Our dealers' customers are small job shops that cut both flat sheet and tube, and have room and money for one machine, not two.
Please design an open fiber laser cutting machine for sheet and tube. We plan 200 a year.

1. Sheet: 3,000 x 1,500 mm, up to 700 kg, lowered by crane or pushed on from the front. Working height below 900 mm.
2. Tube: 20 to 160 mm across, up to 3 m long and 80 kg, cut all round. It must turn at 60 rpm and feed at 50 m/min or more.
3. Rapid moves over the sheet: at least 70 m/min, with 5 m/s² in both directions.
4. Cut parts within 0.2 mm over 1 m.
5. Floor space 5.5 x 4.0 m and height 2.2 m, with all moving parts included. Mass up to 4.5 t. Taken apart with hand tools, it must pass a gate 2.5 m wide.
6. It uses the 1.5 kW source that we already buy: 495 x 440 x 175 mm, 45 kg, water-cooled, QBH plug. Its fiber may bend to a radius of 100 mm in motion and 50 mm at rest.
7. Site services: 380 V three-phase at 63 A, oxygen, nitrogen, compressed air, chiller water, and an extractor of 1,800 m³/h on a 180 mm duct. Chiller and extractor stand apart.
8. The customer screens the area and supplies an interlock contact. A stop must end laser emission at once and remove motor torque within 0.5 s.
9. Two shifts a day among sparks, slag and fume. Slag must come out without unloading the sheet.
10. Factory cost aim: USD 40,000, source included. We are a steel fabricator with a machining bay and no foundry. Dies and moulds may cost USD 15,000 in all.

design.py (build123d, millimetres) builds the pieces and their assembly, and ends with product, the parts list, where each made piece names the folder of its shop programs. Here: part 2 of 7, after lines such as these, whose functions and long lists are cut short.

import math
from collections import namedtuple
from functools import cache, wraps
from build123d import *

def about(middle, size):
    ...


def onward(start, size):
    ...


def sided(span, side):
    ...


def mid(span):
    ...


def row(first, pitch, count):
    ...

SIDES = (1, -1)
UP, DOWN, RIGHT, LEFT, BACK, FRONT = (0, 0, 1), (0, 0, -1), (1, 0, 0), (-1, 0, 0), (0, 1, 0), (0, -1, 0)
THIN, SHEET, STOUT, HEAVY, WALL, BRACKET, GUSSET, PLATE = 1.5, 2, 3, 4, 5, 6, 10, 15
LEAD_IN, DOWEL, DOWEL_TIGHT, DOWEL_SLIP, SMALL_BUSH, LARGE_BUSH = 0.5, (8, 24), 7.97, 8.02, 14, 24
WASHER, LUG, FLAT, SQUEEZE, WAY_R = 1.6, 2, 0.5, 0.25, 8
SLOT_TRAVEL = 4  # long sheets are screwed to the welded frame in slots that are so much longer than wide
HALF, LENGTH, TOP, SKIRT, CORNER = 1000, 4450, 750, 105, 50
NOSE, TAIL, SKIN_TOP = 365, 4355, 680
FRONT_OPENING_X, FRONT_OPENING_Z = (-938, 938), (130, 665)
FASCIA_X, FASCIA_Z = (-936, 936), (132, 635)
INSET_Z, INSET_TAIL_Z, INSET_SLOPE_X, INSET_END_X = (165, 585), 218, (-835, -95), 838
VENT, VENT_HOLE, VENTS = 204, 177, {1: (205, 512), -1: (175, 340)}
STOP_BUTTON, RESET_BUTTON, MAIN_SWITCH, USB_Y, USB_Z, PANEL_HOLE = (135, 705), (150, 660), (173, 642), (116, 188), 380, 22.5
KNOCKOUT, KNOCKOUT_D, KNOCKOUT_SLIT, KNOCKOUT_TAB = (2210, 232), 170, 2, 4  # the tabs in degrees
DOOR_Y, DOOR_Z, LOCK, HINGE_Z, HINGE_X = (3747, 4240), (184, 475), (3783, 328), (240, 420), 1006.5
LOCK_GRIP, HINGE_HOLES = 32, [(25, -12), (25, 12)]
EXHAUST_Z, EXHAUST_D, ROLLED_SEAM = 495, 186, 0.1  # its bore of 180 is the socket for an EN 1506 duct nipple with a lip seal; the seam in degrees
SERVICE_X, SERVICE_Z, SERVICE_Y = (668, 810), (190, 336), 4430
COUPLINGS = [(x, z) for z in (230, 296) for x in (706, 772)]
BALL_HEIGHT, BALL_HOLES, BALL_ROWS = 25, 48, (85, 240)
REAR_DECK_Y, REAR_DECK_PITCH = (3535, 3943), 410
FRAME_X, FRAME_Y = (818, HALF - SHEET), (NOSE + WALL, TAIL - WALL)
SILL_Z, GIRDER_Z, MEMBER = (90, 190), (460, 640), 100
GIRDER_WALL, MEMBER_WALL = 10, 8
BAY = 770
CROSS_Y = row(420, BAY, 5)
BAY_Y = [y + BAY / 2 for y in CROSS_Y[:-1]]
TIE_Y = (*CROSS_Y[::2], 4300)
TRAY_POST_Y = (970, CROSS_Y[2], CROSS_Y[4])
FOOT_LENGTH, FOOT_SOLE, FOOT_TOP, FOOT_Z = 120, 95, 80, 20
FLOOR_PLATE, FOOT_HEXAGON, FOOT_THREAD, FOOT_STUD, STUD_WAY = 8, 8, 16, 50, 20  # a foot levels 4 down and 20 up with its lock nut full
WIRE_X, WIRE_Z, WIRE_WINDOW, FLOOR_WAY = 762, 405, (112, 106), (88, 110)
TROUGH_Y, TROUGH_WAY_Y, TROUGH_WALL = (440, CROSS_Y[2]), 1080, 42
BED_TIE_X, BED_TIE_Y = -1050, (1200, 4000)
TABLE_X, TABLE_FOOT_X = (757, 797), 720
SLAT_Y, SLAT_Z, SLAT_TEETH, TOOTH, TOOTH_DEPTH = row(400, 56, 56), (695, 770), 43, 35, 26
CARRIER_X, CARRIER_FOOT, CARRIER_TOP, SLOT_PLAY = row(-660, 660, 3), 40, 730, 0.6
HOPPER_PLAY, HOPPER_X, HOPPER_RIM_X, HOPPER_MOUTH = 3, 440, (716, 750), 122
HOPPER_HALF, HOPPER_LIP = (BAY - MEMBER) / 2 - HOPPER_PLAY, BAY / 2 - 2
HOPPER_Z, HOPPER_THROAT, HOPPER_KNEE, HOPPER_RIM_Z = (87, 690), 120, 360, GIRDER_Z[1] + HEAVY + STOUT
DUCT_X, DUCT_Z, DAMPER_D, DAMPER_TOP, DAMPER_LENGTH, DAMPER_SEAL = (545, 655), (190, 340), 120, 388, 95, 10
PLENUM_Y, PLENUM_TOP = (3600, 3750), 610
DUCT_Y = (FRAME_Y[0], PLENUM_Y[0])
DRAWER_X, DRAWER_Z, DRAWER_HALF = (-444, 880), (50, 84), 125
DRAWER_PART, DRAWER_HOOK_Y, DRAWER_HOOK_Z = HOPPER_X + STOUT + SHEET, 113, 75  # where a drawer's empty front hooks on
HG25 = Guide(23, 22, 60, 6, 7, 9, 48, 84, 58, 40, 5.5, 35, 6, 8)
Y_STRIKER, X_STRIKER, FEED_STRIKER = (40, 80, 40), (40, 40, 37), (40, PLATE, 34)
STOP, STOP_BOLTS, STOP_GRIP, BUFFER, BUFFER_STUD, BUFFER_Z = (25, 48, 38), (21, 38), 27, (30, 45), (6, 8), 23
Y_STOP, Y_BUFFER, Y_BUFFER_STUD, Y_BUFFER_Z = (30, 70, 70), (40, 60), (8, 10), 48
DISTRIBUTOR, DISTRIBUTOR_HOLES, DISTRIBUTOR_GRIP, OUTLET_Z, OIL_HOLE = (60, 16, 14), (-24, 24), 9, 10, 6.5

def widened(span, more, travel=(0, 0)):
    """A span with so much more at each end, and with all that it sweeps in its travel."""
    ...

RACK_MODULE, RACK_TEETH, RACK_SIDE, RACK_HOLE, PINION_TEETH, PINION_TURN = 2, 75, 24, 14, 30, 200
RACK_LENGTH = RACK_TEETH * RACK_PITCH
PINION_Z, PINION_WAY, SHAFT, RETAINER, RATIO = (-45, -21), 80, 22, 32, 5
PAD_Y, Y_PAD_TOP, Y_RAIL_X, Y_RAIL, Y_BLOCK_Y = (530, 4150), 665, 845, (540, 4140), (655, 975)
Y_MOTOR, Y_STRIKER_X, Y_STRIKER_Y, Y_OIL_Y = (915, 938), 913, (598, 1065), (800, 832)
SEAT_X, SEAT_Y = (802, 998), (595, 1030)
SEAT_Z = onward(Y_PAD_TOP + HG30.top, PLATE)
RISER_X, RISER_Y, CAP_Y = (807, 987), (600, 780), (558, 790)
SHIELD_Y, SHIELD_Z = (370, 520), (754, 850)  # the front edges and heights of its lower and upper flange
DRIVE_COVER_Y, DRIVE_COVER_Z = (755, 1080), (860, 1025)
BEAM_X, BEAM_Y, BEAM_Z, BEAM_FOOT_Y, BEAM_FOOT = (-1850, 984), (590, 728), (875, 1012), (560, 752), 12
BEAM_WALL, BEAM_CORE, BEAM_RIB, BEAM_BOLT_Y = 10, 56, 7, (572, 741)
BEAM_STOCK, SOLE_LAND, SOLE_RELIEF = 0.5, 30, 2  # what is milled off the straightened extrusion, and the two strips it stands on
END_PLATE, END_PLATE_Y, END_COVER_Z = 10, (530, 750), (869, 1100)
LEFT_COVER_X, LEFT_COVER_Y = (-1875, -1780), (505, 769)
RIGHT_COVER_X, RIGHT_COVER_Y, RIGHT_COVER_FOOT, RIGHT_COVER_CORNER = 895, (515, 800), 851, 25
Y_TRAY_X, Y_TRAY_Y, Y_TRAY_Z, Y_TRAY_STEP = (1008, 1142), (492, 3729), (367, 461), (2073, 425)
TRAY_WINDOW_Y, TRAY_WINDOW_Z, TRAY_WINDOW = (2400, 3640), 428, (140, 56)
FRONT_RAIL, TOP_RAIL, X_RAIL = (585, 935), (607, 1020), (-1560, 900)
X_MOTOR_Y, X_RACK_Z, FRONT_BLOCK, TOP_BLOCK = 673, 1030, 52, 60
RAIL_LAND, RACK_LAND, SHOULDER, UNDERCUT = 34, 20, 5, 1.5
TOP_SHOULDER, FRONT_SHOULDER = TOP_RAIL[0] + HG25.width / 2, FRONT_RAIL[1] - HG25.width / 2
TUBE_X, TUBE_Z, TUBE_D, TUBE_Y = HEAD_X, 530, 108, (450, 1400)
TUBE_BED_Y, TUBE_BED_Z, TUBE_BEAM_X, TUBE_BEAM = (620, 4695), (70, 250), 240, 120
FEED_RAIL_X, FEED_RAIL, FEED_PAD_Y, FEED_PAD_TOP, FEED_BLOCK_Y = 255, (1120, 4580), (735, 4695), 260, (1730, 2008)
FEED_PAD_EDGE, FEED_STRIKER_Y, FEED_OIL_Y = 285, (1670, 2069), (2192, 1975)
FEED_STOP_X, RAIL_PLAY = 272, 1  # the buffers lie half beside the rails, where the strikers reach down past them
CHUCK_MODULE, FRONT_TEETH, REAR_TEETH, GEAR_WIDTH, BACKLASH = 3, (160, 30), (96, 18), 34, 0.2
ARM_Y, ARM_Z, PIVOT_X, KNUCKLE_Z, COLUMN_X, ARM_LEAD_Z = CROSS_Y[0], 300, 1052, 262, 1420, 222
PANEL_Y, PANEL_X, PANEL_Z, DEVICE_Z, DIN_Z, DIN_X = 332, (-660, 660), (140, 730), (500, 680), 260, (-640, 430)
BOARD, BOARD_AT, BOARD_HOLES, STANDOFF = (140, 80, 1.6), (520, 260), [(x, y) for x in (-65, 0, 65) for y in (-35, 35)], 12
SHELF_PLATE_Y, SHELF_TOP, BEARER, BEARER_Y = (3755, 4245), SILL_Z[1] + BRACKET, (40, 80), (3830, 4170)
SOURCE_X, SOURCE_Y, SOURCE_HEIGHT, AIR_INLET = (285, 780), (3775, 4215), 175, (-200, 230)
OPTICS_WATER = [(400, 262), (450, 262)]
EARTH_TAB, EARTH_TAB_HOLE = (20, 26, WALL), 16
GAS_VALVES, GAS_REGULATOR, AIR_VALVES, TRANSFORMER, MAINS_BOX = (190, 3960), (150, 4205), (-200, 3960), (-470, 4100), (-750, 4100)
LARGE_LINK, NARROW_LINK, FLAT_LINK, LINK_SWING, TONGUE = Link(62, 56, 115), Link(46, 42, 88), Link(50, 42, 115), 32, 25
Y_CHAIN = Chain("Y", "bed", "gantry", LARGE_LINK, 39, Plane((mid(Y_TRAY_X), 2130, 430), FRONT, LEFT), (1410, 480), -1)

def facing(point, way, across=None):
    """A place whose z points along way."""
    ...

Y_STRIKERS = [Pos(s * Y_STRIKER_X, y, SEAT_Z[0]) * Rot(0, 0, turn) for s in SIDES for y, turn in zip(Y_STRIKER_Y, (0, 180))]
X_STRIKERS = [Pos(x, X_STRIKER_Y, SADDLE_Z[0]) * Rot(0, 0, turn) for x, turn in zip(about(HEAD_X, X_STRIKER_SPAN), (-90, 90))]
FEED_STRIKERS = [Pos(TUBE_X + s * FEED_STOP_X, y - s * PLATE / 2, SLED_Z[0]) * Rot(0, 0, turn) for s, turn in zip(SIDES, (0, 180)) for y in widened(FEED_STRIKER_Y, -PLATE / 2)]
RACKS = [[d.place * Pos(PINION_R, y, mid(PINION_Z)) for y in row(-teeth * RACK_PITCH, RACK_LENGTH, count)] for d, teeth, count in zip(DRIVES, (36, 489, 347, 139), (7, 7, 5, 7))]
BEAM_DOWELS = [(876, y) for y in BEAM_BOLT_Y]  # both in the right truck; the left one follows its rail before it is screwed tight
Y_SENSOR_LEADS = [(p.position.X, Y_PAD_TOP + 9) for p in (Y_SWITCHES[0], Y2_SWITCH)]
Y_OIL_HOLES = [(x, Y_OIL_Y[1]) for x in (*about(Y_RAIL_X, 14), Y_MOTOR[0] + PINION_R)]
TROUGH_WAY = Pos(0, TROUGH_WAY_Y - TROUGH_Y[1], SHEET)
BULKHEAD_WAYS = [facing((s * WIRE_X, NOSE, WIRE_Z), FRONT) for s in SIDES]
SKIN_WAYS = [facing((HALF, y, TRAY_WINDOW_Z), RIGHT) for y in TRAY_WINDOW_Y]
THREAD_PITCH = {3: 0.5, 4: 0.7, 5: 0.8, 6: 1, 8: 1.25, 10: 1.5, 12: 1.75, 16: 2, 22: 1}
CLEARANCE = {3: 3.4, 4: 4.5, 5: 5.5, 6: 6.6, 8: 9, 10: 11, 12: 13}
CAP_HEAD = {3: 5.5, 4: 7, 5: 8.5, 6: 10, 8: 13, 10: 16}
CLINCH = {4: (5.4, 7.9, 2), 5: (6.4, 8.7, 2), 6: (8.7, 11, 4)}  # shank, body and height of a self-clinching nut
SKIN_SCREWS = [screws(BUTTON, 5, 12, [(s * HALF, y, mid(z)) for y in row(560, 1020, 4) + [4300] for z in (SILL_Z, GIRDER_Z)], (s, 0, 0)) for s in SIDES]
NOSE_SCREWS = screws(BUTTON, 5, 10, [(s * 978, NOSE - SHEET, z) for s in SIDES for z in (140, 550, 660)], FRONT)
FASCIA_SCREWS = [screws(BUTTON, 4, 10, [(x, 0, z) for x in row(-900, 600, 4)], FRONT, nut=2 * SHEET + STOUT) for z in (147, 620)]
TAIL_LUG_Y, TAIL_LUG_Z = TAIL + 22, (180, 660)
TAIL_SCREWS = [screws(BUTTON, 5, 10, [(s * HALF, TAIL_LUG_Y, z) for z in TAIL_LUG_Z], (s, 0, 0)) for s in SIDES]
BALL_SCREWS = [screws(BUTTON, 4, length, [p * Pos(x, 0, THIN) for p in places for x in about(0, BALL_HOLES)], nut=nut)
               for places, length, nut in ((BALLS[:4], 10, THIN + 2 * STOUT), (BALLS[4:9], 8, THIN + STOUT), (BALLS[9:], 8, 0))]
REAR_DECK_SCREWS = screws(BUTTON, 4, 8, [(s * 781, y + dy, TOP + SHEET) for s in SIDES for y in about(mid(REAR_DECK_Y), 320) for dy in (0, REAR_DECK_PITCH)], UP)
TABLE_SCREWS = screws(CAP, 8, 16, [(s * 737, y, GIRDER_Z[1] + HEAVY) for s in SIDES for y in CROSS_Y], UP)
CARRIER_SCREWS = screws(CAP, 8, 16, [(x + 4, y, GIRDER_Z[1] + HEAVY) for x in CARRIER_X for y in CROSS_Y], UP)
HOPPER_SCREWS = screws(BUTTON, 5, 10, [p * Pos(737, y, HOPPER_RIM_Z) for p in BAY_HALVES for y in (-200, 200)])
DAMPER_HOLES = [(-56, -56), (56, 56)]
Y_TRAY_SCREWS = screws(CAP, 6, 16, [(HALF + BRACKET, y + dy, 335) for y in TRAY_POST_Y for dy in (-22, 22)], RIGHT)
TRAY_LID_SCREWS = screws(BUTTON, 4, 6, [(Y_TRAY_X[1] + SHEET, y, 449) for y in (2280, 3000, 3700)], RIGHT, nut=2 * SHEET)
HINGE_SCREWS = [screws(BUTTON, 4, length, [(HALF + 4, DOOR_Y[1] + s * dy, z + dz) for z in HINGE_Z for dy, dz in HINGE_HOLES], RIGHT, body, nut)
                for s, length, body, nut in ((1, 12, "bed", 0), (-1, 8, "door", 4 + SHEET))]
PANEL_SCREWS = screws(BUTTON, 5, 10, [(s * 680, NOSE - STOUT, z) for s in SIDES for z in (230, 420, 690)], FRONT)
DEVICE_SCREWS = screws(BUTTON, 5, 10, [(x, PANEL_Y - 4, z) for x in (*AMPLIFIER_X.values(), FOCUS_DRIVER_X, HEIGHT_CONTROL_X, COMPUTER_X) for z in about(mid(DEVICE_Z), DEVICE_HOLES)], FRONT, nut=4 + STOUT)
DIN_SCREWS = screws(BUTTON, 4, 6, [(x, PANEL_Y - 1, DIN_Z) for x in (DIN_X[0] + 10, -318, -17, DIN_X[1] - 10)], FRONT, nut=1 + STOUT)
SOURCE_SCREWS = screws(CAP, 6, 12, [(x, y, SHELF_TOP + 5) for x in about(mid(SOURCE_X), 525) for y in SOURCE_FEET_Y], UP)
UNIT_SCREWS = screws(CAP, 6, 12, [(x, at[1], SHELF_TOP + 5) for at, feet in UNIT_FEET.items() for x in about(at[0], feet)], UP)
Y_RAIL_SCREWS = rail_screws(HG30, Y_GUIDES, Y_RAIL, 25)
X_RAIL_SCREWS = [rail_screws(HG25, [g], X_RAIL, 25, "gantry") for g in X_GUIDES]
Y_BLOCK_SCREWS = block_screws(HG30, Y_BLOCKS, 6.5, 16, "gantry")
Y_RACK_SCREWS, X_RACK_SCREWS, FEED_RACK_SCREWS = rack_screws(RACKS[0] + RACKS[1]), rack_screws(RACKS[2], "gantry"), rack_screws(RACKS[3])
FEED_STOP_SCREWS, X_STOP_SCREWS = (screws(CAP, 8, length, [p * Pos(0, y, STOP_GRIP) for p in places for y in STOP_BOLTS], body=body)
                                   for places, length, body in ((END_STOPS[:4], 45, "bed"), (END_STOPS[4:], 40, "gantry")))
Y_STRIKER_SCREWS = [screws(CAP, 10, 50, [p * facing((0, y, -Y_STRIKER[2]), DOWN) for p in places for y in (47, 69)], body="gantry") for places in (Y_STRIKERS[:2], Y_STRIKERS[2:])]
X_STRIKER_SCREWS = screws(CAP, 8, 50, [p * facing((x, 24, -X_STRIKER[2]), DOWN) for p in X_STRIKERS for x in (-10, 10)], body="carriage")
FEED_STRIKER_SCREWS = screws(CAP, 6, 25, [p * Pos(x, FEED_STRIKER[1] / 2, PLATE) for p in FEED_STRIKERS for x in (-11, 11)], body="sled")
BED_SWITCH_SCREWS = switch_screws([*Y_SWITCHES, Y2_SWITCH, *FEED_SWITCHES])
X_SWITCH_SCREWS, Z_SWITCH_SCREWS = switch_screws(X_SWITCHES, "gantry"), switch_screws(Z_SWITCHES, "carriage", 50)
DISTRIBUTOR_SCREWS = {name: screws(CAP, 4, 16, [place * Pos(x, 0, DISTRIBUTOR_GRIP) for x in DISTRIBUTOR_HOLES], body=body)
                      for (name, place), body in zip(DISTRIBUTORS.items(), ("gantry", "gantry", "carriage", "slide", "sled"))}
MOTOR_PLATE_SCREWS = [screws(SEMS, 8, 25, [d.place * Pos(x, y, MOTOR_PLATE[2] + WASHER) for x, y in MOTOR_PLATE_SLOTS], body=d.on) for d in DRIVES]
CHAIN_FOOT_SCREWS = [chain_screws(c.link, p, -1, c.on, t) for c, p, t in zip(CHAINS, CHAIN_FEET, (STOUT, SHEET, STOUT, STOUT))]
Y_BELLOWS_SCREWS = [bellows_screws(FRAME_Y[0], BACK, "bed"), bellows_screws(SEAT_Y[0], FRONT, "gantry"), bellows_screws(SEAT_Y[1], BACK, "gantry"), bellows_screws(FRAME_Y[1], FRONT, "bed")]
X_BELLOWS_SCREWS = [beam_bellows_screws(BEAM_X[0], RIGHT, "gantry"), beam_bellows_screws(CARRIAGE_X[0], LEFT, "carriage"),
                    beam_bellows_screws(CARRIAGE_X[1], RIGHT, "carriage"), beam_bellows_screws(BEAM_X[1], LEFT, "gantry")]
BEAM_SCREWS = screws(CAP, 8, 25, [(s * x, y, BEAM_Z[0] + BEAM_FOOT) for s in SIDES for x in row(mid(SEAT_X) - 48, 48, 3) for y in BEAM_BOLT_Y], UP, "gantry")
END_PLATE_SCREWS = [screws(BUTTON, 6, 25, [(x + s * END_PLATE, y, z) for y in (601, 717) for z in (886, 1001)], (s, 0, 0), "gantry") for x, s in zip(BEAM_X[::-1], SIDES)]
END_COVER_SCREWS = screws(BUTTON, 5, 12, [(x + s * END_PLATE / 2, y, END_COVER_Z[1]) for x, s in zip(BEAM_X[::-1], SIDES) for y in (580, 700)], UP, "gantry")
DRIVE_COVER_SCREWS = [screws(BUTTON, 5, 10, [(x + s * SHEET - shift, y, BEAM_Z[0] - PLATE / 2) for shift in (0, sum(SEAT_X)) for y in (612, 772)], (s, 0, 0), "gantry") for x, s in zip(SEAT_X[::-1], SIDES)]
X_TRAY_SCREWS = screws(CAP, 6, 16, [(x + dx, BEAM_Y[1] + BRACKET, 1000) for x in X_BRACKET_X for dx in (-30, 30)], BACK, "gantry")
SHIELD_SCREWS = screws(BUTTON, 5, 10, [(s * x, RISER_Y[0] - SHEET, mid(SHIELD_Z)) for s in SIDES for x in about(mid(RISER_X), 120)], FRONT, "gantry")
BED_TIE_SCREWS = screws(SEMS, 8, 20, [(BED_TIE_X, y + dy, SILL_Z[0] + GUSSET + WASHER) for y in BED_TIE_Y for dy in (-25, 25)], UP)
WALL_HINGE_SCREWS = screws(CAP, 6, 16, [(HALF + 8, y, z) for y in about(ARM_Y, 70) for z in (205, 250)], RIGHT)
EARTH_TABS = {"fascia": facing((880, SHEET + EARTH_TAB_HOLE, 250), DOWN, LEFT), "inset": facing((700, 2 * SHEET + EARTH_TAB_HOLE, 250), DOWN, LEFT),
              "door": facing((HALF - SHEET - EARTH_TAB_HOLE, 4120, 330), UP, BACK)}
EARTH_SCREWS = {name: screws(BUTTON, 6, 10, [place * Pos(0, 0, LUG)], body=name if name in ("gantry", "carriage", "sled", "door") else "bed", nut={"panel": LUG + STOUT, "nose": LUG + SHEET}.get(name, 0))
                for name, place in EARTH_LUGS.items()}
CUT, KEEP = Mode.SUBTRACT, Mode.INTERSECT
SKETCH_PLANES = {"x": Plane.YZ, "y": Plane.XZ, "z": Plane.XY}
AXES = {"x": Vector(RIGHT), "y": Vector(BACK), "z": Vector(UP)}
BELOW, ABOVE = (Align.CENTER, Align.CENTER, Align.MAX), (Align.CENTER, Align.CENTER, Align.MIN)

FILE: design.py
def outline(*corners):
    """A sketch through corners (u, v) or (u, v, radius)."""
    points, edges, ends = [Vector(c[:2]) for c in corners], [], []
    for corner, before, p, after in zip(corners, points[-1:] + points, points, points[1:] + points):
        radius, u, v = corner[2] if len(corner) > 2 else 0, (before - p).normalized(), (after - p).normalized()
        half = math.radians(u.get_angle(v)) / 2
        ends.append([p + way * (radius / math.tan(half)) for way in (u, v)])
        if radius:
            edges.append(Edge.make_three_point_arc(ends[-1][0], p + (u + v).normalized() * (radius / math.sin(half) - radius), ends[-1][1]))
    edges += [Edge.make_line(a[1], b[0]) for a, b in zip(ends, ends[1:] + ends) if (a[1] - b[0]).length > 1e-6]
    face = Face(Wire(edges))
    return face if face.normal_at().Z > 0 else -face


def rectangle(u, v, radius=0):
    return outline((u[0], v[0], radius), (u[1], v[0], radius), (u[1], v[1], radius), (u[0], v[1], radius))


def octagon(side, corner, at=(0, 0)):
    with BuildSketch() as sketch:
        with Locations(at):
            Rectangle(side, side)
        chamfer(sketch.vertices(), corner)
    return sketch.sketch


def hexagon(flats):
    with BuildSketch() as sketch:
        RegularPolygon(flats / 2, 6, major_radius=False)
    return sketch.sketch


def teeth(module, count, radius=None, pressure=math.radians(20), first=0):
    """An involute wheel; first is the angle of its first tooth, in pitches."""
    radius = radius or module * count / 2
    base, tip, root = radius * math.cos(pressure), radius + module, radius - 1.25 * module
    start = max(base, root)
    levels = [start + (tip - start) * f for f in (0, 0.15, 0.4, 0.7, 1)]

    def spot(r, tooth, flank):
        roll = math.acos(min(base / r, 1))
        half = math.pi / 2 / count - BACKLASH / 2 / radius + math.tan(pressure) - pressure - math.tan(roll) + roll
        angle = 2 * math.pi * (tooth + first) / count + flank * half
        return Vector(r * math.cos(angle), r * math.sin(angle))

    rim = []
    for k in range(count):
        rim += [Edge.make_spline([spot(r, k, flank) for r in levels]) for flank in SIDES]
        rim += [Edge.make_line(spot(root, k, flank), spot(base, k, flank)) for flank in SIDES if root < base]
        rim.append(Edge.make_three_point_arc(spot(tip, k, -1), spot(tip, k, 0), spot(tip, k, 1)))
        rim.append(Edge.make_three_point_arc(spot(root, k, 1), spot(root, k + 0.5, 0), spot(root, k + 1, -1)))
    return Face(Wire(rim))


def prism(axis, sketch, span, mode=Mode.ADD):
    """Extrudes a sketch, drawn in the other two axes, over a span of this one."""
    extrude(Pos(AXES[axis] * span[0]) * (SKETCH_PLANES[axis] * sketch), span[1] - span[0], dir=AXES[axis], mode=mode)


def block(x, y, z, mode=Mode.ADD):
    with Locations((mid(x), mid(y), mid(z))):
        Box(x[1] - x[0], y[1] - y[0], z[1] - z[0], mode=mode)


def rod(axis, centres, d, span, mode=Mode.ADD):
    """Cylinders along an axis, at one centre or a list of them."""
    centres = centres if isinstance(centres, list) else [centres]
    with Locations([Pos(AXES[axis] * mid(span)) * SKETCH_PLANES[axis].location * Pos(*c) for c in centres]):
        Cylinder(d / 2, span[1] - span[0], mode=mode)


def turned(profile, place=Location(), mode=Mode.ADD):
    """Revolves corners (radius, height) about the z of a place."""
    revolve(place * (Plane.XZ * outline(*profile)), Axis(place), mode=mode)


def sector(place, radii, z, angles, mode=Mode.ADD):
    revolve(place * Rot(0, 0, angles[0]) * (Plane.XZ * rectangle(radii, z)), Axis(place), angles[1] - angles[0], mode=mode)


def hollow_section(axis, u, v, wall, span):
    """Rectangular tube with corners of 1.5 walls."""
    prism(axis, rectangle(u, v, 1.5 * wall), span)
    prism(axis, rectangle((u[0] + wall, u[1] - wall), (v[0] + wall, v[1] - wall), wall / 2), span, CUT)


def folded(axis, corners, t, span, side=1):
    """Sheet that lies t to the left of a line of corners, bent at an inner radius of t, or to a corner's own outer radius. side -1 mirrors it."""
    points = [Vector(c[:2]) for c in corners]
    ways = [(b - a).normalized() for a, b in zip(points, points[1:])]
    near, far = [], []
    for corner, p, before, after in zip(corners, points, [ways[0], *ways], [*ways, ways[-1]]):
        q = p + Vector(UP).cross(before + after) * (t / (1 + before.dot(after)))
        outer, turn = corner[2] if len(corner) > 2 else 2 * t, before.cross(after).Z
        radii = (0, 0) if abs(turn) < 1e-9 else (outer, outer - t) if turn > 0 else (outer - t, outer)
        near.append((side * p.X, p.Y, radii[0]))
        far.append((side * q.X, q.Y, radii[1]))
    prism(axis, outline(*near, *far[::-1]), span)


def clearance_holes(*sets):
    for s in sets:
        with Locations(s.places):
            Cylinder(CLEARANCE[s.d] / 2, s.length, align=BELOW, mode=CUT)


def slotted_holes(*sets):
    """Clearance holes that are drawn out along the x of their places."""
    for s in sets:
        with BuildSketch(*s.places) as slots:
            SlotCenterToCenter(SLOT_TRAVEL, CLEARANCE[s.d])
        extrude(slots.sketch, -s.length, mode=CUT)


def counterbored_holes(*sets):
    clearance_holes(*sets)
    for s in sets:
        with Locations(s.places):
            Cylinder(CAP_HEAD[s.d] / 2 + 0.5, 2 * s.d, align=ABOVE, mode=CUT)


def clinch_holes(*sets):
    for s in sets:
        with Locations(s.places):
            Cylinder(CLINCH[s.d][0] / 2, s.nut + 1, align=BELOW, mode=CUT)


def cable_ways(size, *places):
    for place in places:
        extrude(place * rectangle(about(0, size[0]), about(0, size[1]), WAY_R), WALL, dir=-place.z_axis.direction, mode=CUT)


def blind_thread(d, depth):
    """The room of a tapped hole for a screw that reaches so deep: two more pitches of thread, three of core hole, and the drill's point."""
    pitch = THREAD_PITCH[d]
    core, floor = round(d - pitch, 1) / 2, depth + 5 * pitch
    with BuildPart() as p:
        turned([(0, 0), (d / 2, 0), (d / 2, 3 * pitch - floor), (core, 3 * pitch - floor), (core, -floor), (0, -floor - core / math.tan(math.radians(59)))])
    return p.part


def tapped_blind(*sets):
    for s in sets:
        with Locations(s.places):
            add(blind_thread(s.d, s.length), mode=CUT)


def tapped_through(*sets):
    for s in sets:
        with Locations(s.places):
            Cylinder(s.d / 2, s.length + 16, align=BELOW, mode=CUT)


# ---------------------------------------------------------------- the list of pieces

S235, DC01, GALVANISED, C45, ALUMINIUM = "mild steel S235", "steel DC01", "galvanised steel DX51D", "steel C45", "aluminium 6061-T6"
WHITE, BLACK, GREY, ORANGE = "white paint", "black paint", "dark grey paint", "#e4570f paint"
MILL_SCALE = "blackened steel"  # hot-rolled and only oiled, since paint would burn under the beam
PIECES, TAPS = {}, {}


def listed(facts, taps=()):
    """Lists a piece under its function's name. One that is drawn on the machine's datums, to share their hole patterns, gets its origin at its own middle."""
    def enter(draw):
        folder = draw.__name__.removeprefix("make_")
        name = folder.replace("_", " ").capitalize()
        PIECES[name], TAPS[name] = facts if "bought" in facts else {"folder": folder, **facts}, taps

        @cache
        @wraps(draw)
        def make():
            shape = draw()
            box = shape.bounding_box(optimal=False)
            on_datums = any(low > 1 or high < -1 for low, high in zip(box.min, box.max))
            origin = Vector([round(v) * on_datums for v in box.center()])
            return Pos(origin) * Part([Pos(-origin) * s for s in shape.solids()], label=name)
        return make
    return enter


def made(material, finish):
    return listed({"material": material, "finish": finish})


def bought(name, material, finish, grams, taps=(), **more):
    """taps: the diameters of the unit's tapped holes."""
    return listed({"bought": name, "material": material, "finish": finish, "grams": grams, **more}, taps)


def standard(name):
    return listed({"bought": name})


def stud(d, length):
    return [{"male": True, "d": d, "pitch": THREAD_PITCH[d], "from": [0, 0, 0], "to": [0, 0, -length]}]


# ---------------------------------------------------------------- bed frame


@made(S235, BLACK)
def make_girder():
    with BuildPart() as p:
        hollow_section("y", FRAME_X, GIRDER_Z, GIRDER_WALL, FRAME_Y)
        tapped_through(SKIN_SCREWS[0])
    return p.part


@made(S235, BLACK)
def make_sill():
    with BuildPart() as p:
        hollow_section("y", FRAME_X, SILL_Z, MEMBER_WALL, FRAME_Y)
        tapped_through(SKIN_SCREWS[0])
    return p.part


def post(y):
    hollow_section("z", FRAME_X, about(y, MEMBER), MEMBER_WALL, (SILL_Z[1], GIRDER_Z[0]))
    rod("y", (mid(FRAME_X), 325), 7, onward(y, MEMBER), CUT)  # vent for welding


@made(S235, BLACK)
def make_post():
    with BuildPart() as p:
        post(0)
    return p.part


@made(S235, BLACK)
def make_tray_post():
    with BuildPart() as p:
        post(TRAY_POST_Y[0])
        tapped_through(Y_TRAY_SCREWS)
    return p.part


@made(S235, BLACK)
def make_corner_post():
    with BuildPart() as p:
        post(ARM_Y)
        tapped_through(WALL_HINGE_SCREWS)
        rod("x", (ARM_Y, ARM_LEAD_Z), LARGE_BUSH, FRAME_X, CUT)
    return p.part


@made(S235, BLACK)
def make_hinge_post():
    with BuildPart() as p:
        post(TIE_Y[-1])
        tapped_through(HINGE_SCREWS[0], EARTH_SCREWS["post"])
    return p.part


@made(S235, BLACK)
def make_cross_member():
    with BuildPart() as p:
        hollow_section("x", about(CROSS_Y[1], MEMBER), GIRDER_Z, MEMBER_WALL, about(0, 2 * FRAME_X[0]))
        tapped_through(TABLE_SCREWS, CARRIER_SCREWS)
    return p.part


@made(S235, BLACK)
def make_cross_tie():
    with BuildPart() as p:
        hollow_section("x", about(0, MEMBER), about(0, MEMBER), MEMBER_WALL, about(0, 2 * FRAME_X[0]))
        rod("z", (0, 0), 7, (-MEMBER, 0), CUT)  # vent for welding
    return p.part


@made(S235, BLACK)
def make_shelf_bearer():
    with BuildPart() as p:
        hollow_section("x", about(0, BEARER[0]), (-BEARER[1], 0), HEAVY, about(0, 2 * FRAME_X[0]))
        rod("z", (0, 0), 7, onward(-BEARER[1], HEAVY), CUT)  # vent for welding
    return p.part


@made(S235, BLACK)
def make_front_bulkhead():
    with BuildPart() as p:
        block(about(0, 2 * FRAME_X[1]), (NOSE, FRAME_Y[0]), (SKIRT, TOP))
        cable_ways(WIRE_WINDOW, *BULKHEAD_WAYS)
        rod("y", Y_SENSOR_LEADS, SMALL_BUSH, (NOSE, FRAME_Y[0]), CUT)
        tapped_through(NOSE_SCREWS, PANEL_SCREWS, Y_BELLOWS_SCREWS[0])
    return p.part


@made(S235, BLACK)
def make_deck_ledge():
    """Carries the nose deck behind its second row of ball transfers."""
    with BuildPart() as p:
        block(about(0, 1880), (BALL_ROWS[1] + 7, NOSE), onward(TOP - STOUT, -BRACKET))
    return p.part


@made(DC01, BLACK)
def make_cable_trough():
    with BuildPart() as p:
        left, right = about(0, 2 * (FRAME_X[0] - WIRE_X))
        folded("y", [(left, TROUGH_WALL), (left, 0), (right, 0), (right, TROUGH_WALL)], SHEET, (TROUGH_Y[0] - TROUGH_Y[1], 0))
        cable_ways(FLOOR_WAY, TROUGH_WAY)
        rod("z", [(x, y) for x in (-40, 40) for y in row(-100, -330, 5)], 7, (0, SHEET), CUT)  # for cable ties
    return p.part


@made(S235, BLACK)
def make_sill_lug():
    with BuildPart() as p:
        prism("z", rectangle(onward(BED_TIE_X - 40, 210), about(BED_TIE_Y[0], MEMBER), 8), onward(SILL_Z[0], -GUSSET))
        tapped_through(BED_TIE_SCREWS)
    return p.part


@made(S235, BLACK)
def make_rear_bulkhead():
    with BuildPart() as p:
        block(about(0, 2 * FRAME_X[1]), (FRAME_Y[1], TAIL), (SKIRT, TOP))
        rod("y", (0, EXHAUST_Z), EXHAUST_D + 0.4, (FRAME_Y[1], TAIL), CUT)
        prism("y", rectangle(about(mid(SERVICE_X), 110), about(mid(SERVICE_Z), 110), 8), (FRAME_Y[1], TAIL), CUT)
        rod("y", [*OPTICS_WATER, AIR_INLET], CLEARANCE[12], (FRAME_Y[1], TAIL), CUT)
        tapped_through(Y_BELLOWS_SCREWS[3])
    return p.part


@made(S235, BLACK)
def make_tail_lug():
    with BuildPart() as p:
        block(onward(FRAME_X[1], -WALL), onward(TAIL, 40), about(TAIL_LUG_Z[0], 100))
        tapped_through(TAIL_SCREWS[0])
    return p.part


@made(S235, WHITE)
def make_coupling_plate():
    with BuildPart() as p:
        left, right = about(mid(SERVICE_X), 190)
        folded("z", [(right, TAIL), (right, SERVICE_Y), (left, SERVICE_Y), (left, TAIL)], WALL, about(mid(SERVICE_Z), 180))
        rod("y", COUPLINGS, CLEARANCE[12], onward(SERVICE_Y, -WALL), CUT)
    return p.part


def foot(top):
    hollow_section("x", about(0, FOOT_LENGTH), (FOOT_Z, top), MEMBER_WALL, about(0, FOOT_SOLE))
    prism("y", outline((-FOOT_SOLE / 2, FOOT_Z), (FOOT_SOLE / 2, FOOT_Z), (FOOT_TOP / 2, top), (-FOOT_TOP / 2, top)), about(0, 2 * FOOT_LENGTH), KEEP)
    rod("z", (0, 0), FOOT_THREAD, onward(FOOT_Z, MEMBER_WALL), CUT)


@made(S235, BLACK)
def make_bed_foot():
    with BuildPart() as p:
        foot(SILL_Z[0])
    return p.part


@made(S235, BLACK)
def make_low_foot():
    with BuildPart() as p:
        foot(TUBE_BED_Z[0])
        rod("z", (0, 0), STUD_WAY, onward(TUBE_BED_Z[0], -MEMBER_WALL), CUT)
    return p.part


@made(S235, BLACK)
def make_foot_boss():
    """Lengthens the thread in a foot; the two are tapped together."""
    with BuildPart() as p:
        prism("z", rectangle(about(0, 60), about(0, 60), 6), (0, GUSSET))
        rod("z", (0, 0), 16, (0, GUSSET), CUT)
    return p.part


def rail_pad(side):
    block(sided(onward(Y_RAIL_X - 15, 70), side), PAD_Y, (GIRDER_Z[1], Y_PAD_TOP))
    tapped_blind(Y_RAIL_SCREWS, BED_SWITCH_SCREWS)


@made(S235, BLACK)
def make_right_rail_pad():
    with BuildPart() as p:
        rail_pad(1)
    return p.part


@made(S235, BLACK)
def make_left_rail_pad():
    with BuildPart() as p:
        rail_pad(-1)
    return p.part


def rack_pad(racks, z):
    first = racks[0].position
    block(about(first.X + RACK_HOLE, 20), onward(first.Y - 8, len(racks) * RACK_LENGTH + 16), (z, first.Z - RACK_SIDE / 2))


@made(S235, BLACK)
def make_rack_pad():
    with BuildPart() as p:
        rack_pad(RACKS[0], GIRDER_Z[1])
        tapped_blind(Y_RACK_SCREWS)
    return p.part


def stop_block(size, z, thread):
    block(about(0, size[0]), (0, size[1]), (0, size[2]))
    with Locations(facing((0, 0, z), FRONT)):
        add(blind_thread(*thread), mode=CUT)


@made(S235, WHITE)
def make_end_stop():
    with BuildPart() as p:
        stop_block(STOP, BUFFER_Z, BUFFER_STUD)
        with Locations([(0, y, STOP[2]) for y in STOP_BOLTS]):
            CounterBoreHole(4.5, 7, STOP[2] - STOP_GRIP)
    return p.part


@made(S235, BLACK)
def make_y_stop():
    with BuildPart() as p:
        stop_block(Y_STOP, Y_BUFFER_Z, Y_BUFFER_STUD)
    return p.part


def striker(size, place):
    with Locations(place):
        Box(*size, align=(Align.CENTER, Align.MIN, Align.MAX))


@made(S235, "blackened steel")
def make_y_striker():
    with BuildPart() as p:
        striker(Y_STRIKER, Y_STRIKERS[0])
        clearance_holes(Y_STRIKER_SCREWS[0])
    return p.part


@made(S235, "blackened steel")
def make_x_striker():
    with BuildPart() as p:
        striker(X_STRIKER, X_STRIKERS[0])
        clearance_holes(X_STRIKER_SCREWS)
    return p.part


@made(S235, "blackened steel")
def make_feed_striker():
    """Its notch passes over the rail."""
    with BuildPart() as p:
        striker(FEED_STRIKER, FEED_STRIKERS[0])
        prism("y", rectangle(about(TUBE_X + FEED_RAIL_X, HG25.width + 2 * RAIL_PLAY), onward(FEED_PAD_TOP, HG25.height + RAIL_PLAY), 2), FEED_STRIKER_Y, CUT)
        over_rail, in_leg = (FEED_STRIKER_SCREWS._replace(places=[place]) for place in FEED_STRIKER_SCREWS.places[:2])
        tapped_through(over_rail)
        tapped_blind(in_leg)
    return p.part


# ---------------------------------------------------------------- table, hoppers and fume ducts


def table_side(side):
    folded("y", [(TABLE_FOOT_X, GIRDER_Z[1]), (TABLE_X[0] + HEAVY, GIRDER_Z[1]), (TABLE_X[0] + HEAVY, TOP - HEAVY), (TABLE_X[1], TOP - HEAVY)], HEAVY, about(mid(FRAME_Y), 3976), side)
    clearance_holes(TABLE_SCREWS)
    tapped_through(BALL_SCREWS[2], REAR_DECK_SCREWS, HOPPER_SCREWS)


@made(S235, BLACK)
def make_right_table_side():
    with BuildPart() as p:
        table_side(1)
    return p.part


@made(S235, BLACK)
def make_left_table_side():
    with BuildPart() as p:
        table_side(-1)
    return p.part


@made(S235, MILL_SCALE)
def make_slat_carrier():
    with BuildPart() as p:
        x, toe = about(CARRIER_X[0], CARRIER_FOOT)
        folded("y", [(x, CARRIER_TOP), (x, GIRDER_Z[1]), (toe, GIRDER_Z[1])], HEAVY, (SLAT_Y[0] - 22, CROSS_Y[-1] + 25))
        with Locations([(x, y + SLOT_PLAY / 2, SLAT_Z[0]) for y in SLAT_Y]):
            Box(20, STOUT + SLOT_PLAY, 50, align=ABOVE, mode=CUT)
        clearance_holes(CARRIER_SCREWS)
    return p.part


@made(S235, MILL_SCALE)
def make_slat():
    with BuildPart() as p:
        half, height = SLAT_TEETH * TOOTH / 2, SLAT_Z[1] - SLAT_Z[0]
        saw = [c for x in row(half, -TOOTH, SLAT_TEETH) for c in ((x, height - TOOTH_DEPTH), (x - TOOTH / 2 + 1, height), (x - TOOTH / 2 - 1, height))]
        prism("y", outline((-half, height - TOOTH_DEPTH), (-half, 0), (half, 0), *saw), about(0, STOUT))
    return p.part


@made(S235, MILL_SCALE)
def make_hopper_side():
    """Its lip roofs half a cross member against the beam, and its skirt reaches down to the drawer."""
    with BuildPart() as p:
        (foot, top), rim, waist = HOPPER_Z, TABLE_FOOT_X - HOPPER_PLAY, HOPPER_X + 10
        folded("x", [(-HOPPER_LIP, top), (-HOPPER_HALF, HOPPER_RIM_Z), (-HOPPER_HALF, HOPPER_KNEE), (-HOPPER_MOUTH, HOPPER_THROAT), (-HOPPER_MOUTH, foot)], STOUT, about(0, 2 * rim))
        for s in SIDES:
            prism("y", outline((s * waist, 0), (s * waist, HOPPER_KNEE + 12), (s * rim, GIRDER_Z[1] - 10), (s * rim, 0)), (-BAY, 0), CUT)
        for x in CARRIER_X:
            block(about(x, CARRIER_FOOT + 2 * HOPPER_PLAY), (-BAY, 0), (GIRDER_Z[1] - 6, TOP), CUT)
    return p.part

@made(S235, MILL_SCALE)
def make_hopper_end():
    """Hangs by its rim on the foot of a table side."""
    with BuildPart() as p:
        half, mouth = HOPPER_HALF - STOUT, HOPPER_MOUTH - STOUT
        folded("y", [(HOPPER_RIM_X[1], HOPPER_RIM_Z), (HOPPER_RIM_X[0], HOPPER_RIM_Z), (HOPPER_X, HOPPER_KNEE + 16), (HOPPER_X, HOPPER_Z[0])], STOUT, about(0, 2 * half))
        lift = STOUT * math.tan(math.atan2(half - mouth, HOPPER_KNEE - HOPPER_THROAT) / 2)
        for s in SIDES:
            prism("x", outline((s * half, HOPPER_KNEE + lift + 0.6), (s * mouth, HOPPER_THROAT + lift), (s * mouth, 0), (s * half, 0)), about(HOPPER_X, 20), CUT)
        rod("x", (0, mid(DUCT_Z)), DAMPER_D, about(HOPPER_X, 20), CUT)
        with Locations([Pos(0, -BAY_Y[0]) * place for place in HOPPER_SCREWS.places[:2]]):
            Hole(CLEARANCE[6] / 2, 10)
    return p.part


@made(S235, BLACK)
def make_duct_channel():
    with BuildPart() as p:
        x = DUCT_X[0] + WALL
        folded("y", [(x, DUCT_Z[0]), (DUCT_X[1], DUCT_Z[0]), (DUCT_X[1], DUCT_Z[1]), (x, DUCT_Z[1])], STOUT, (DUCT_Y[0], mid(DUCT_Y)))
    return p.part


@made(S235, BLACK)
def make_duct_wall():
    with BuildPart() as p:
        block(onward(DUCT_X[0], WALL), DUCT_Y, DUCT_Z)
        rod("x", [(y, mid(DUCT_Z)) for y in BAY_Y], DAMPER_D, DUCT_X, CUT)
        rod("x", [(y + s * u, mid(DUCT_Z) + v) for y in BAY_Y for u, v in DAMPER_HOLES for s in SIDES], 5, DUCT_X, CUT)
    return p.part


@made(S235, BLACK)
def make_plenum_front():
    with BuildPart() as p:
        block(about(0, 2 * DUCT_X[1] + 20), onward(PLENUM_Y[0], STOUT), (DUCT_Z[0] - 10, PLENUM_TOP))
        for side in SIDES:
            prism("y", rectangle(about(side * mid(DUCT_X), 100), about(mid(DUCT_Z), 140), 5), PLENUM_Y, CUT)
    return p.part


@made(S235, BLACK)
def make_plenum_back():
    with BuildPart() as p:
        y, floor = PLENUM_Y[0] + STOUT, DUCT_Z[0] - 10
        folded("x", [(y, floor), (PLENUM_Y[1], floor), (PLENUM_Y[1], PLENUM_TOP), (y, PLENUM_TOP)], STOUT, about(0, 2 * DUCT_X[1] + 14))
        rod("y", (0, EXHAUST_Z), EXHAUST_D - 2 * STOUT, PLENUM_Y, CUT)
    return p.part


@made(S235, BLACK)
def make_plenum_end():
    with BuildPart() as p:
        block(onward(DUCT_X[1] + 7, STOUT), (PLENUM_Y[0] + STOUT, PLENUM_Y[1]), (DUCT_Z[0] - 10, PLENUM_TOP))
    return p.part


@made(S235, BLACK)
def make_exhaust_pipe():
    """Runs out through the tail shell and ends flush with it."""
    with BuildPart() as p:
        sector(facing((0, 0, EXHAUST_Z), BACK), onward(EXHAUST_D / 2, -STOUT), (PLENUM_Y[1], LENGTH), about(90, 360 - ROLLED_SEAM))
    return p.part


@made(S235, BLACK)
def make_drawer_runner():
    with BuildPart() as p:
        y = DRAWER_HALF + 2
        folded("x", [(y + 28, SILL_Z[0]), (y, SILL_Z[0]), (y, DRAWER_Z[0]), (y - 25, DRAWER_Z[0])], STOUT, about(0, 2 * DRAWER_X[1]))
    return p.part


@made(S235, BLACK)
def make_drawer_stop():
    with BuildPart() as p:
        block(onward(DRAWER_X[0], -25), about(0, 2 * DRAWER_HALF - 4), onward(DRAWER_Z[0], GUSSET))
    return p.part


def pan(x, y, z, t):
    """A tray with four flanges turned up and relieved corners."""
    folded("x", [(y[0], z[1]), (y[0], z[0]), (y[1], z[0]), (y[1], z[1])], t, (x[0] + 2 * t, x[1] - 2 * t))
    folded("y", [(x[0], z[1]), (x[0], z[0]), (x[1], z[0]), (x[1], z[1])], t, (y[0] + 2 * t, y[1] - 2 * t))


@made(S235, MILL_SCALE)
def make_slag_drawer():
    """Its front flange stands under the hopper's end, so that the fan draws through the slats and not along the drawer."""
    with BuildPart() as p:
        pan((DRAWER_X[0], DRAWER_PART), about(0, 2 * DRAWER_HALF), DRAWER_Z, SHEET)
        for side in SIDES:
            block(about(DRAWER_PART - SHEET / 2, 2 * SHEET), about(side * DRAWER_HOOK_Y, SHEET + 1), (DRAWER_HOOK_Z, DRAWER_Z[1] + 5), CUT)
    return p.part


@made(S235, MILL_SCALE)
def make_drawer_front():
    """Stays empty, and draws the drawer by two hooks; outside the skirt it is lifted off, to save floor."""
    with BuildPart() as p:
        pan((DRAWER_PART + 1, DRAWER_X[1]), about(0, 2 * DRAWER_HOOK_Y + SHEET), DRAWER_Z, SHEET)
        prism("x", rectangle(about(0, 100), onward(DRAWER_Z[1] - 6, -18), 8), onward(DRAWER_X[1], -SHEET), CUT)  # grip
        for side in SIDES:
            cheek = about(side * DRAWER_HOOK_Y, SHEET)
            block((DRAWER_PART - 12, DRAWER_PART + 10), cheek, (DRAWER_HOOK_Z - 9, DRAWER_Z[1]))
            block(about(DRAWER_PART - SHEET / 2, SHEET + 1), cheek, (DRAWER_Z[0], DRAWER_HOOK_Z), CUT)
    return p.part


@made(S235, BLACK)
def make_source_shelf():
    with BuildPart() as p:
        block(about(0, 2 * FRAME_X[0] + 120), SHELF_PLATE_Y, (SILL_Z[1], SHELF_TOP))
        rod("z", MAINS_BOX, 50, (SILL_Z[1], SHELF_TOP), CUT)  # the supply comes up into the mains box
        tapped_through(SOURCE_SCREWS, UNIT_SCREWS, EARTH_SCREWS["frame"])
    return p.part


# ---------------------------------------------------------------- skin of the bed


@made(DC01, WHITE)
def make_nose_shell():
    with BuildPart() as p:
        folded("z", [(38 - HALF, NOSE), (-HALF, NOSE), (-HALF, 0, CORNER), (HALF, 0, CORNER), (HALF, NOSE), (HALF - 38, NOSE)], SHEET, (SKIRT, TOP - STOUT))
        block(FRONT_OPENING_X, (0, SHEET), FRONT_OPENING_Z, CUT)
        wall = onward(HALF, -SHEET)
        for side, (y, z) in VENTS.items():
            block(sided(wall, side), about(y, VENT_HOLE), about(z, VENT_HOLE), CUT)
        for y in USB_Y:
            block(wall, about(y, 18), about(USB_Z, 10), CUT)
        rod("x", [STOP_BUTTON, RESET_BUTTON], PANEL_HOLE, wall, CUT)  # IEC 60947-5-1, size 22
        rod("x", MAIN_SWITCH, PANEL_HOLE, sided(wall, -1), CUT)
        slotted_holes(NOSE_SCREWS)
    return p.part


@made(DC01, WHITE)
def make_nose_deck():
    with BuildPart() as p:
        prism("z", outline((-HALF, NOSE), (-HALF, 0, CORNER), (HALF, 0, CORNER), (HALF, NOSE)), onward(TOP, -STOUT))
        clearance_holes(BALL_SCREWS[0])
        clinch_holes(BALL_SCREWS[1])
    return p.part


@made(DC01, WHITE)
def make_nose_floor():
    with BuildPart() as p:
        x, r = HALF - SHEET, CORNER - SHEET
        prism("z", outline((-x, NOSE - SHEET, 3), (-x, SHEET, r), (x, SHEET, r), (x, NOSE - SHEET, 3)), onward(SKIRT, SHEET))
        clinch_holes(EARTH_SCREWS["nose"])
    return p.part


@made(DC01, WHITE)
def make_fascia_ledge():
    with BuildPart() as p:
        folded("x", [(2 * SHEET, 160), (2 * SHEET, SKIRT + SHEET), (35, SKIRT + SHEET)], STOUT, FASCIA_X)
        clinch_holes(FASCIA_SCREWS[0])
    return p.part


@made(DC01, ORANGE)
def make_lintel():
    """Stiffens the deck under the front ball transfers, and takes the fascia's upper screws."""
    with BuildPart() as p:
        folded("x", [(115, TOP - STOUT), (2 * SHEET, TOP - STOUT), (2 * SHEET, 605)], STOUT, about(0, 1890))
        clinch_holes(FASCIA_SCREWS[1], BALL_SCREWS[0])
    return p.part


@made(DC01, WHITE)
def make_fascia():
    with BuildPart() as p:
        block(FASCIA_X, (0, SHEET), FASCIA_Z)
        radius = (INSET_Z[1] - INSET_Z[0]) / 2
        end = INSET_END_X - radius
        prism("y", outline((-HALF, INSET_Z[0]), (end, INSET_Z[0]), (end, INSET_Z[1]), (INSET_SLOPE_X[1], INSET_Z[1], radius), (INSET_SLOPE_X[0], INSET_TAIL_Z, 80), (-HALF, INSET_TAIL_Z)), (0, SHEET), CUT)
        rod("y", (end, mid(INSET_Z)), 2 * radius, (0, SHEET), CUT)
        clearance_holes(*FASCIA_SCREWS)
    return p.part


@made(DC01, BLACK)
def make_fascia_inset():
    with BuildPart() as p:
        block(FASCIA_X, onward(SHEET, SHEET), FASCIA_Z)
        tab = EARTH_TABS["fascia"].position
        prism("y", rectangle(about(tab.X, EARTH_TAB[0] + 12), about(tab.Z + WALL / 2, WALL + 12), 3), onward(SHEET, SHEET), CUT)
        clearance_holes(*FASCIA_SCREWS)
    return p.part


@made(S235, WHITE)
def make_earth_tab():
    with BuildPart() as p:
        block(about(0, EARTH_TAB[0]), onward(-EARTH_TAB_HOLE, EARTH_TAB[1]), (-EARTH_TAB[2], 0))
        Hole(3)
    return p.part


def side_skin(side):
    folded("y", [(HALF, SKIRT), (HALF, SKIN_TOP), (HALF - 20, SKIN_TOP)], SHEET, (NOSE + 1, TAIL - 1), side)
    for y in (NOSE, TAIL):
        block(about(side * HALF, 50), about(y, 2 * WALL + 2), onward(SKIN_TOP, -3 * SHEET), CUT)
    slotted_holes(*SKIN_SCREWS)


@made(DC01, WHITE)
def make_right_skin():
    with BuildPart() as p:
        side_skin(1)
        wall = onward(HALF, -SHEET)
        prism("x", rectangle(DOOR_Y, DOOR_Z, 4), wall, CUT)
        cable_ways(TRAY_WINDOW, *SKIN_WAYS)
        rod("x", (ARM_Y, ARM_LEAD_Z), 26, wall, CUT)
        for turn in row(0, 90, 4):
            sector(facing((0, *KNOCKOUT), RIGHT), onward(KNOCKOUT_D / 2, -KNOCKOUT_SLIT), wall, about(turn, 90 - KNOCKOUT_TAB), CUT)
        slotted_holes(Y_TRAY_SCREWS, WALL_HINGE_SCREWS, HINGE_SCREWS[0])
    return p.part


@made(DC01, WHITE)
def make_left_skin():
    with BuildPart() as p:
        side_skin(-1)
    return p.part


@made(DC01, WHITE)
def make_service_door():
    with BuildPart() as p:
        prism("x", rectangle((DOOR_Y[0] + 2, DOOR_Y[1] - 2), (DOOR_Z[0] + 2, DOOR_Z[1] - 2), 3), onward(HALF, -SHEET))
        rod("x", LOCK, PANEL_HOLE, onward(HALF, -SHEET), CUT)
        clinch_holes(HINGE_SCREWS[1])
    return p.part


@made(DC01, WHITE)
def make_door_jamb():
    with BuildPart() as p:
        y = DOOR_Y[0] + 14
        folded("z", [(FRAME_X[1], y - 34), (FRAME_X[1], y), (HALF - LOCK_GRIP + 0.1, y)], SHEET, about(mid(DOOR_Z), 240))
    return p.part


@made(DC01, WHITE)
def make_tail_shell():
    with BuildPart() as p:
        folded("z", [(HALF, TAIL), (HALF, LENGTH, CORNER), (-HALF, LENGTH, CORNER), (-HALF, TAIL)], SHEET, (SKIRT, TOP - SHEET))
        rod("y", (0, EXHAUST_Z), EXHAUST_D + 3, (TAIL, LENGTH), CUT)
        prism("y", rectangle(SERVICE_X, SERVICE_Z, 4), (TAIL, LENGTH), CUT)
        clearance_holes(*TAIL_SCREWS)
    return p.part


@made(DC01, WHITE)
def make_tail_top():
    with BuildPart() as p:
        prism("z", outline((HALF, TAIL), (HALF, LENGTH, CORNER), (-HALF, LENGTH, CORNER), (-HALF, TAIL)), onward(TOP, -SHEET))
    return p.part


@made(DC01, BLACK)
def make_rear_deck():
    """The first one's front flange comes down to the last cross member, and keeps sparks from the source and the gas valves."""
    with BuildPart() as p:
        front, back, top, foot = REAR_DECK_Y[0] - 4, REAR_DECK_Y[1] - 4, TOP + SHEET, GIRDER_Z[1] + 0.5
        folded("x", [(back, foot), (back, top), (front, top), (front, foot)], SHEET, about(0, 2 * TABLE_X[0] - 2))
        for side in SIDES:
            block(sided((TABLE_FOOT_X - 1, TABLE_X[0]), side), (front, back), onward(foot, WALL + 0.5), CUT)
        block(about(0, 2 * TABLE_X[1]), (front + 6, back - 6), (TOP, top))
        clearance_holes(REAR_DECK_SCREWS)
    return p.part


def y_tray(span, inner, outer):
    (x0, x1), floor = Y_TRAY_X, Y_TRAY_Z[0]
    folded("y", [(x0, inner), (x0, floor), (x1, floor), (x1, outer)], SHEET, span)


@made(DC01, GREY)
def make_front_y_tray():
    with BuildPart() as p:
        y_tray((Y_TRAY_Y[0], Y_TRAY_STEP[0]), Y_TRAY_STEP[1], Y_TRAY_STEP[1])
    return p.part


@made(DC01, GREY)
def make_rear_y_tray():
    with BuildPart() as p:
        y_tray((Y_TRAY_STEP[0], Y_TRAY_Y[1]), Y_TRAY_Z[1], Y_TRAY_Z[1] - SHEET)
        for y in TRAY_WINDOW_Y:
            block(onward(Y_TRAY_X[0], SHEET), about(y, TRAY_WINDOW[0]), (TRAY_WINDOW_Z - TRAY_WINDOW[1] / 2, Y_TRAY_Z[1]), CUT)
        clinch_holes(TRAY_LID_SCREWS)
    return p.part


@made(DC01, GREY)
def make_y_tray_cover():
    with BuildPart() as p:
        x, top = Y_TRAY_X[1] + SHEET, Y_TRAY_Z[1] + SHEET
        folded("y", [(x, top - 24), (x, top), (HALF + 2, top)], SHEET, (Y_CHAIN.plane.origin.Y + 30, Y_TRAY_Y[1]))
        clearance_holes(TRAY_LID_SCREWS)
    return p.part


@made(DC01, GREY)
def make_glide_channel():
    with BuildPart() as p:
        (x0, x1), floor, top = about(mid(Y_TRAY_X), 116), Y_TRAY_Z[0] + SHEET, Y_CHAIN.plane.origin.Z - LARGE_LINK.height / 2
        folded("y", [(x1, floor), (x1, top), (x0, top), (x0, floor)], STOUT, (Y_TRAY_Y[0] + 8, 2240))
        clinch_holes(CHAIN_FOOT_SCREWS[0])
    return p.part


@made(S235, GREY)
def make_y_tray_bracket():
    with BuildPart() as p:
        folded("y", [(Y_TRAY_X[1] - 8, Y_TRAY_Z[0]), (HALF, Y_TRAY_Z[0]), (HALF, 318)], BRACKET, about(TRAY_POST_Y[0], 76))
        clearance_holes(Y_TRAY_SCREWS)
    return p.part


@made(GALVANISED, "zinc steel")
def make_electrical_panel():
    with BuildPart() as p:
        x = PANEL_X[1]
        folded("z", [(-x - 35, NOSE - STOUT), (-x, NOSE - STOUT), (-x, PANEL_Y), (x, PANEL_Y), (x, NOSE - STOUT), (x + 35, NOSE - STOUT)], STOUT, PANEL_Z)
        slotted_holes(PANEL_SCREWS)
        clinch_holes(DEVICE_SCREWS, DIN_SCREWS, EARTH_SCREWS["panel"])
        rod("y", [(BOARD_AT[0] + u, BOARD_AT[1] + v) for u, v in BOARD_HOLES], 4.2, (PANEL_Y, NOSE), CUT)
    return p.part


# ---------------------------------------------------------------- gantry


def seat_plate(side):
    block(sided(SEAT_X, side), SEAT_Y, SEAT_Z)
    rod("z", (side * Y_MOTOR[0], Y_MOTOR[1]), PINION_WAY, SEAT_Z, CUT)
    counterbored_holes(Y_BLOCK_SCREWS)
    rod("z", [(side * x, y) for x, y in Y_OIL_HOLES], OIL_HOLE, SEAT_Z, CUT)
    tapped_through(*MOTOR_PLATE_SCREWS[:2], *Y_STRIKER_SCREWS, DISTRIBUTOR_SCREWS["Y1"], DISTRIBUTOR_SCREWS["Y2"])
    tapped_blind(*Y_BELLOWS_SCREWS[1:3])


@made(S235, WHITE)
def make_right_truck_plate():
    with BuildPart() as p:
        seat_plate(1)
        tapped_through(EARTH_SCREWS["gantry"])
    return p.part


@made(S235, WHITE)
def make_left_truck_plate():
    with BuildPart() as p:
        seat_plate(-1)
    return p.part


@made(S235, WHITE)
def make_riser():
    with BuildPart() as p:
        hollow_section("z", RISER_X, RISER_Y, GIRDER_WALL, (SEAT_Z[1], BEAM_Z[0] - PLATE))
        tapped_through(SHIELD_SCREWS)
    return p.part


@made(DC01, WHITE)
def make_truck_shield():
    """Keeps sparks off the bellows beside the head."""
    with BuildPart() as p:
        low, high = SHIELD_Z
        folded("x", [(SHIELD_Y[0], low), (RISER_Y[0], low), (RISER_Y[0], high), (SHIELD_Y[1], high)], SHEET, about(mid(RISER_X), 188))
        clearance_holes(SHIELD_SCREWS)
    return p.part


@made(S235, WHITE)
def make_riser_plate():
    with BuildPart() as p:
        block(SEAT_X, CAP_Y, onward(BEAM_Z[0], -PLATE))
        rod("z", [(x, s.position.Y) for s in Y_BLOCK_SCREWS.places[:4] for x in (s.position.X, sum(SEAT_X) - s.position.X)], 18, (SEAT_Z[1], BEAM_Z[0]), CUT)  # for the driver, on either truck
        rod("z", BEAM_DOWELS, DOWEL_TIGHT, onward(BEAM_Z[0], -PLATE), CUT)
        tapped_through(BEAM_SCREWS)
        tapped_blind(*DRIVE_COVER_SCREWS)
    return p.part


@made(ALUMINIUM, "aluminium")
def make_beam():
    """An extrusion: an outer and an inner box joined by diagonal ribs. Its soles, the rack's seat, and the seat and shoulder of each rail are milled."""
    with BuildPart() as p:
        (front, back), (floor, roof), foot = BEAM_Y, BEAM_Z, BEAM_Z[0] + BEAM_FOOT
        low, high = about(FRONT_RAIL[1], RAIL_LAND)
        (face, _), (_, seat), ledge = FRONT_RAIL, TOP_RAIL, front + RAIL_LAND
        prism("x", outline((BEAM_FOOT_Y[0], floor), (BEAM_FOOT_Y[1], floor), (BEAM_FOOT_Y[1], foot, 1), (back, foot, 3), (back, X_RACK_Z), (back - RACK_LAND, X_RACK_Z), (back - RACK_LAND, roof, 3),
                           (ledge, roof, 3), (ledge, seat + SHOULDER, 1), (TOP_SHOULDER, seat + SHOULDER), (TOP_SHOULDER, seat), (front, seat),
                           (front, high, 2), (face, high), (face, FRONT_SHOULDER), (face - SHOULDER, FRONT_SHOULDER), (face - SHOULDER, low, 1), (front, low, 2),
                           (front, foot, 3), (BEAM_FOOT_Y[0], foot, 1)), BEAM_X)
        for y, z in ((TOP_SHOULDER, seat), (face, FRONT_SHOULDER)):
            prism("x", rectangle(about(y, 2 * UNDERCUT), about(z, 2 * UNDERCUT), 0.8), BEAM_X, CUT)
        prism("x", rectangle(widened(BEAM_FOOT_Y, -SOLE_LAND), about(floor, 2 * SOLE_RELIEF), 1), BEAM_X, CUT)
        far, near, rib = (roof - floor) / 2 - BEAM_WALL, BEAM_CORE / 2, BEAM_RIB / math.sqrt(2)
        cell = outline((near, rib - near, 4), (far, rib - far, 7), (far, far - rib, 7), (near, near - rib, 4))
        for turn in row(0, 90, 4):
            prism("x", Pos(mid(BEAM_Y), mid(BEAM_Z)) * Rot(0, 0, turn) * cell, BEAM_X, CUT)
        prism("x", rectangle(about(mid(BEAM_Y), BEAM_CORE - 2 * BEAM_RIB), about(mid(BEAM_Z), BEAM_CORE - 2 * BEAM_RIB), 4), BEAM_X, CUT)
        rod("z", BEAM_DOWELS, DOWEL_SLIP, (floor, foot), CUT)
        clearance_holes(BEAM_SCREWS)
        tapped_through(X_RAIL_SCREWS[0], X_STOP_SCREWS, X_SWITCH_SCREWS._replace(length=20))
        tapped_blind(X_RAIL_SCREWS[1], X_RACK_SCREWS, X_TRAY_SCREWS, *END_PLATE_SCREWS)
    return p.part


@made(ALUMINIUM, "aluminium")
def make_beam_end_plate():
    with BuildPart() as p:
        prism("x", rectangle(END_PLATE_Y, (BEAM_Z[0] + 1, END_COVER_Z[1] - SHEET), 4), onward(BEAM_X[1], END_PLATE))
        clearance_holes(END_PLATE_SCREWS[0])
        tapped_through(X_BELLOWS_SCREWS[3])
        tapped_blind(END_COVER_SCREWS)
    return p.part


@made(DC01, WHITE)
def make_left_end_cover():
    with BuildPart() as p:
        (x0, x1), (y0, y1), (z0, z1) = LEFT_COVER_X, LEFT_COVER_Y, END_COVER_Z
        folded("z", [(x1, y1), (x0, y1), (x0, y0), (x1, y0)], SHEET, (z0 + 2 * SHEET, z1 - 2 * SHEET))
        folded("y", [(x1, z1), (x0, z1), (x0, z0), (x1, z0)], SHEET, (y0 + 2 * SHEET, y1 - 2 * SHEET))
        clearance_holes(END_COVER_SCREWS)
    return p.part


@made(DC01, WHITE)
def make_right_end_cover():
    with BuildPart() as p:
        front, back = RIGHT_COVER_Y
        folded("z", [(RIGHT_COVER_X, front), (HALF, front, RIGHT_COVER_CORNER), (HALF, back)], SHEET, (RIGHT_COVER_FOOT, END_COVER_Z[1] - SHEET))
        block(about(HALF, 10), (SEAT_Y[0] - 1, back), (RIGHT_COVER_FOOT, BEAM_Z[0]), CUT)
        block(about(HALF, 10), (DRIVE_COVER_Y[0] - 1, back), (RIGHT_COVER_FOOT, DRIVE_COVER_Z[1] + 1), CUT)
    return p.part


@made(DC01, WHITE)
def make_right_end_top():
    with BuildPart() as p:
        front, back = RIGHT_COVER_Y
        prism("z", outline((RIGHT_COVER_X, front), (HALF, front, RIGHT_COVER_CORNER), (HALF, back), (RIGHT_COVER_X, back)), onward(END_COVER_Z[1], -SHEET))
        clearance_holes(END_COVER_SCREWS)
    return p.part


DRIVE_COVER_LINE = [(SEAT_Y[1], DRIVE_COVER_Z[0]), (DRIVE_COVER_Y[1], DRIVE_COVER_Z[0], 4), (DRIVE_COVER_Y[1], DRIVE_COVER_Z[1], 4), (DRIVE_COVER_Y[0], DRIVE_COVER_Z[1])]
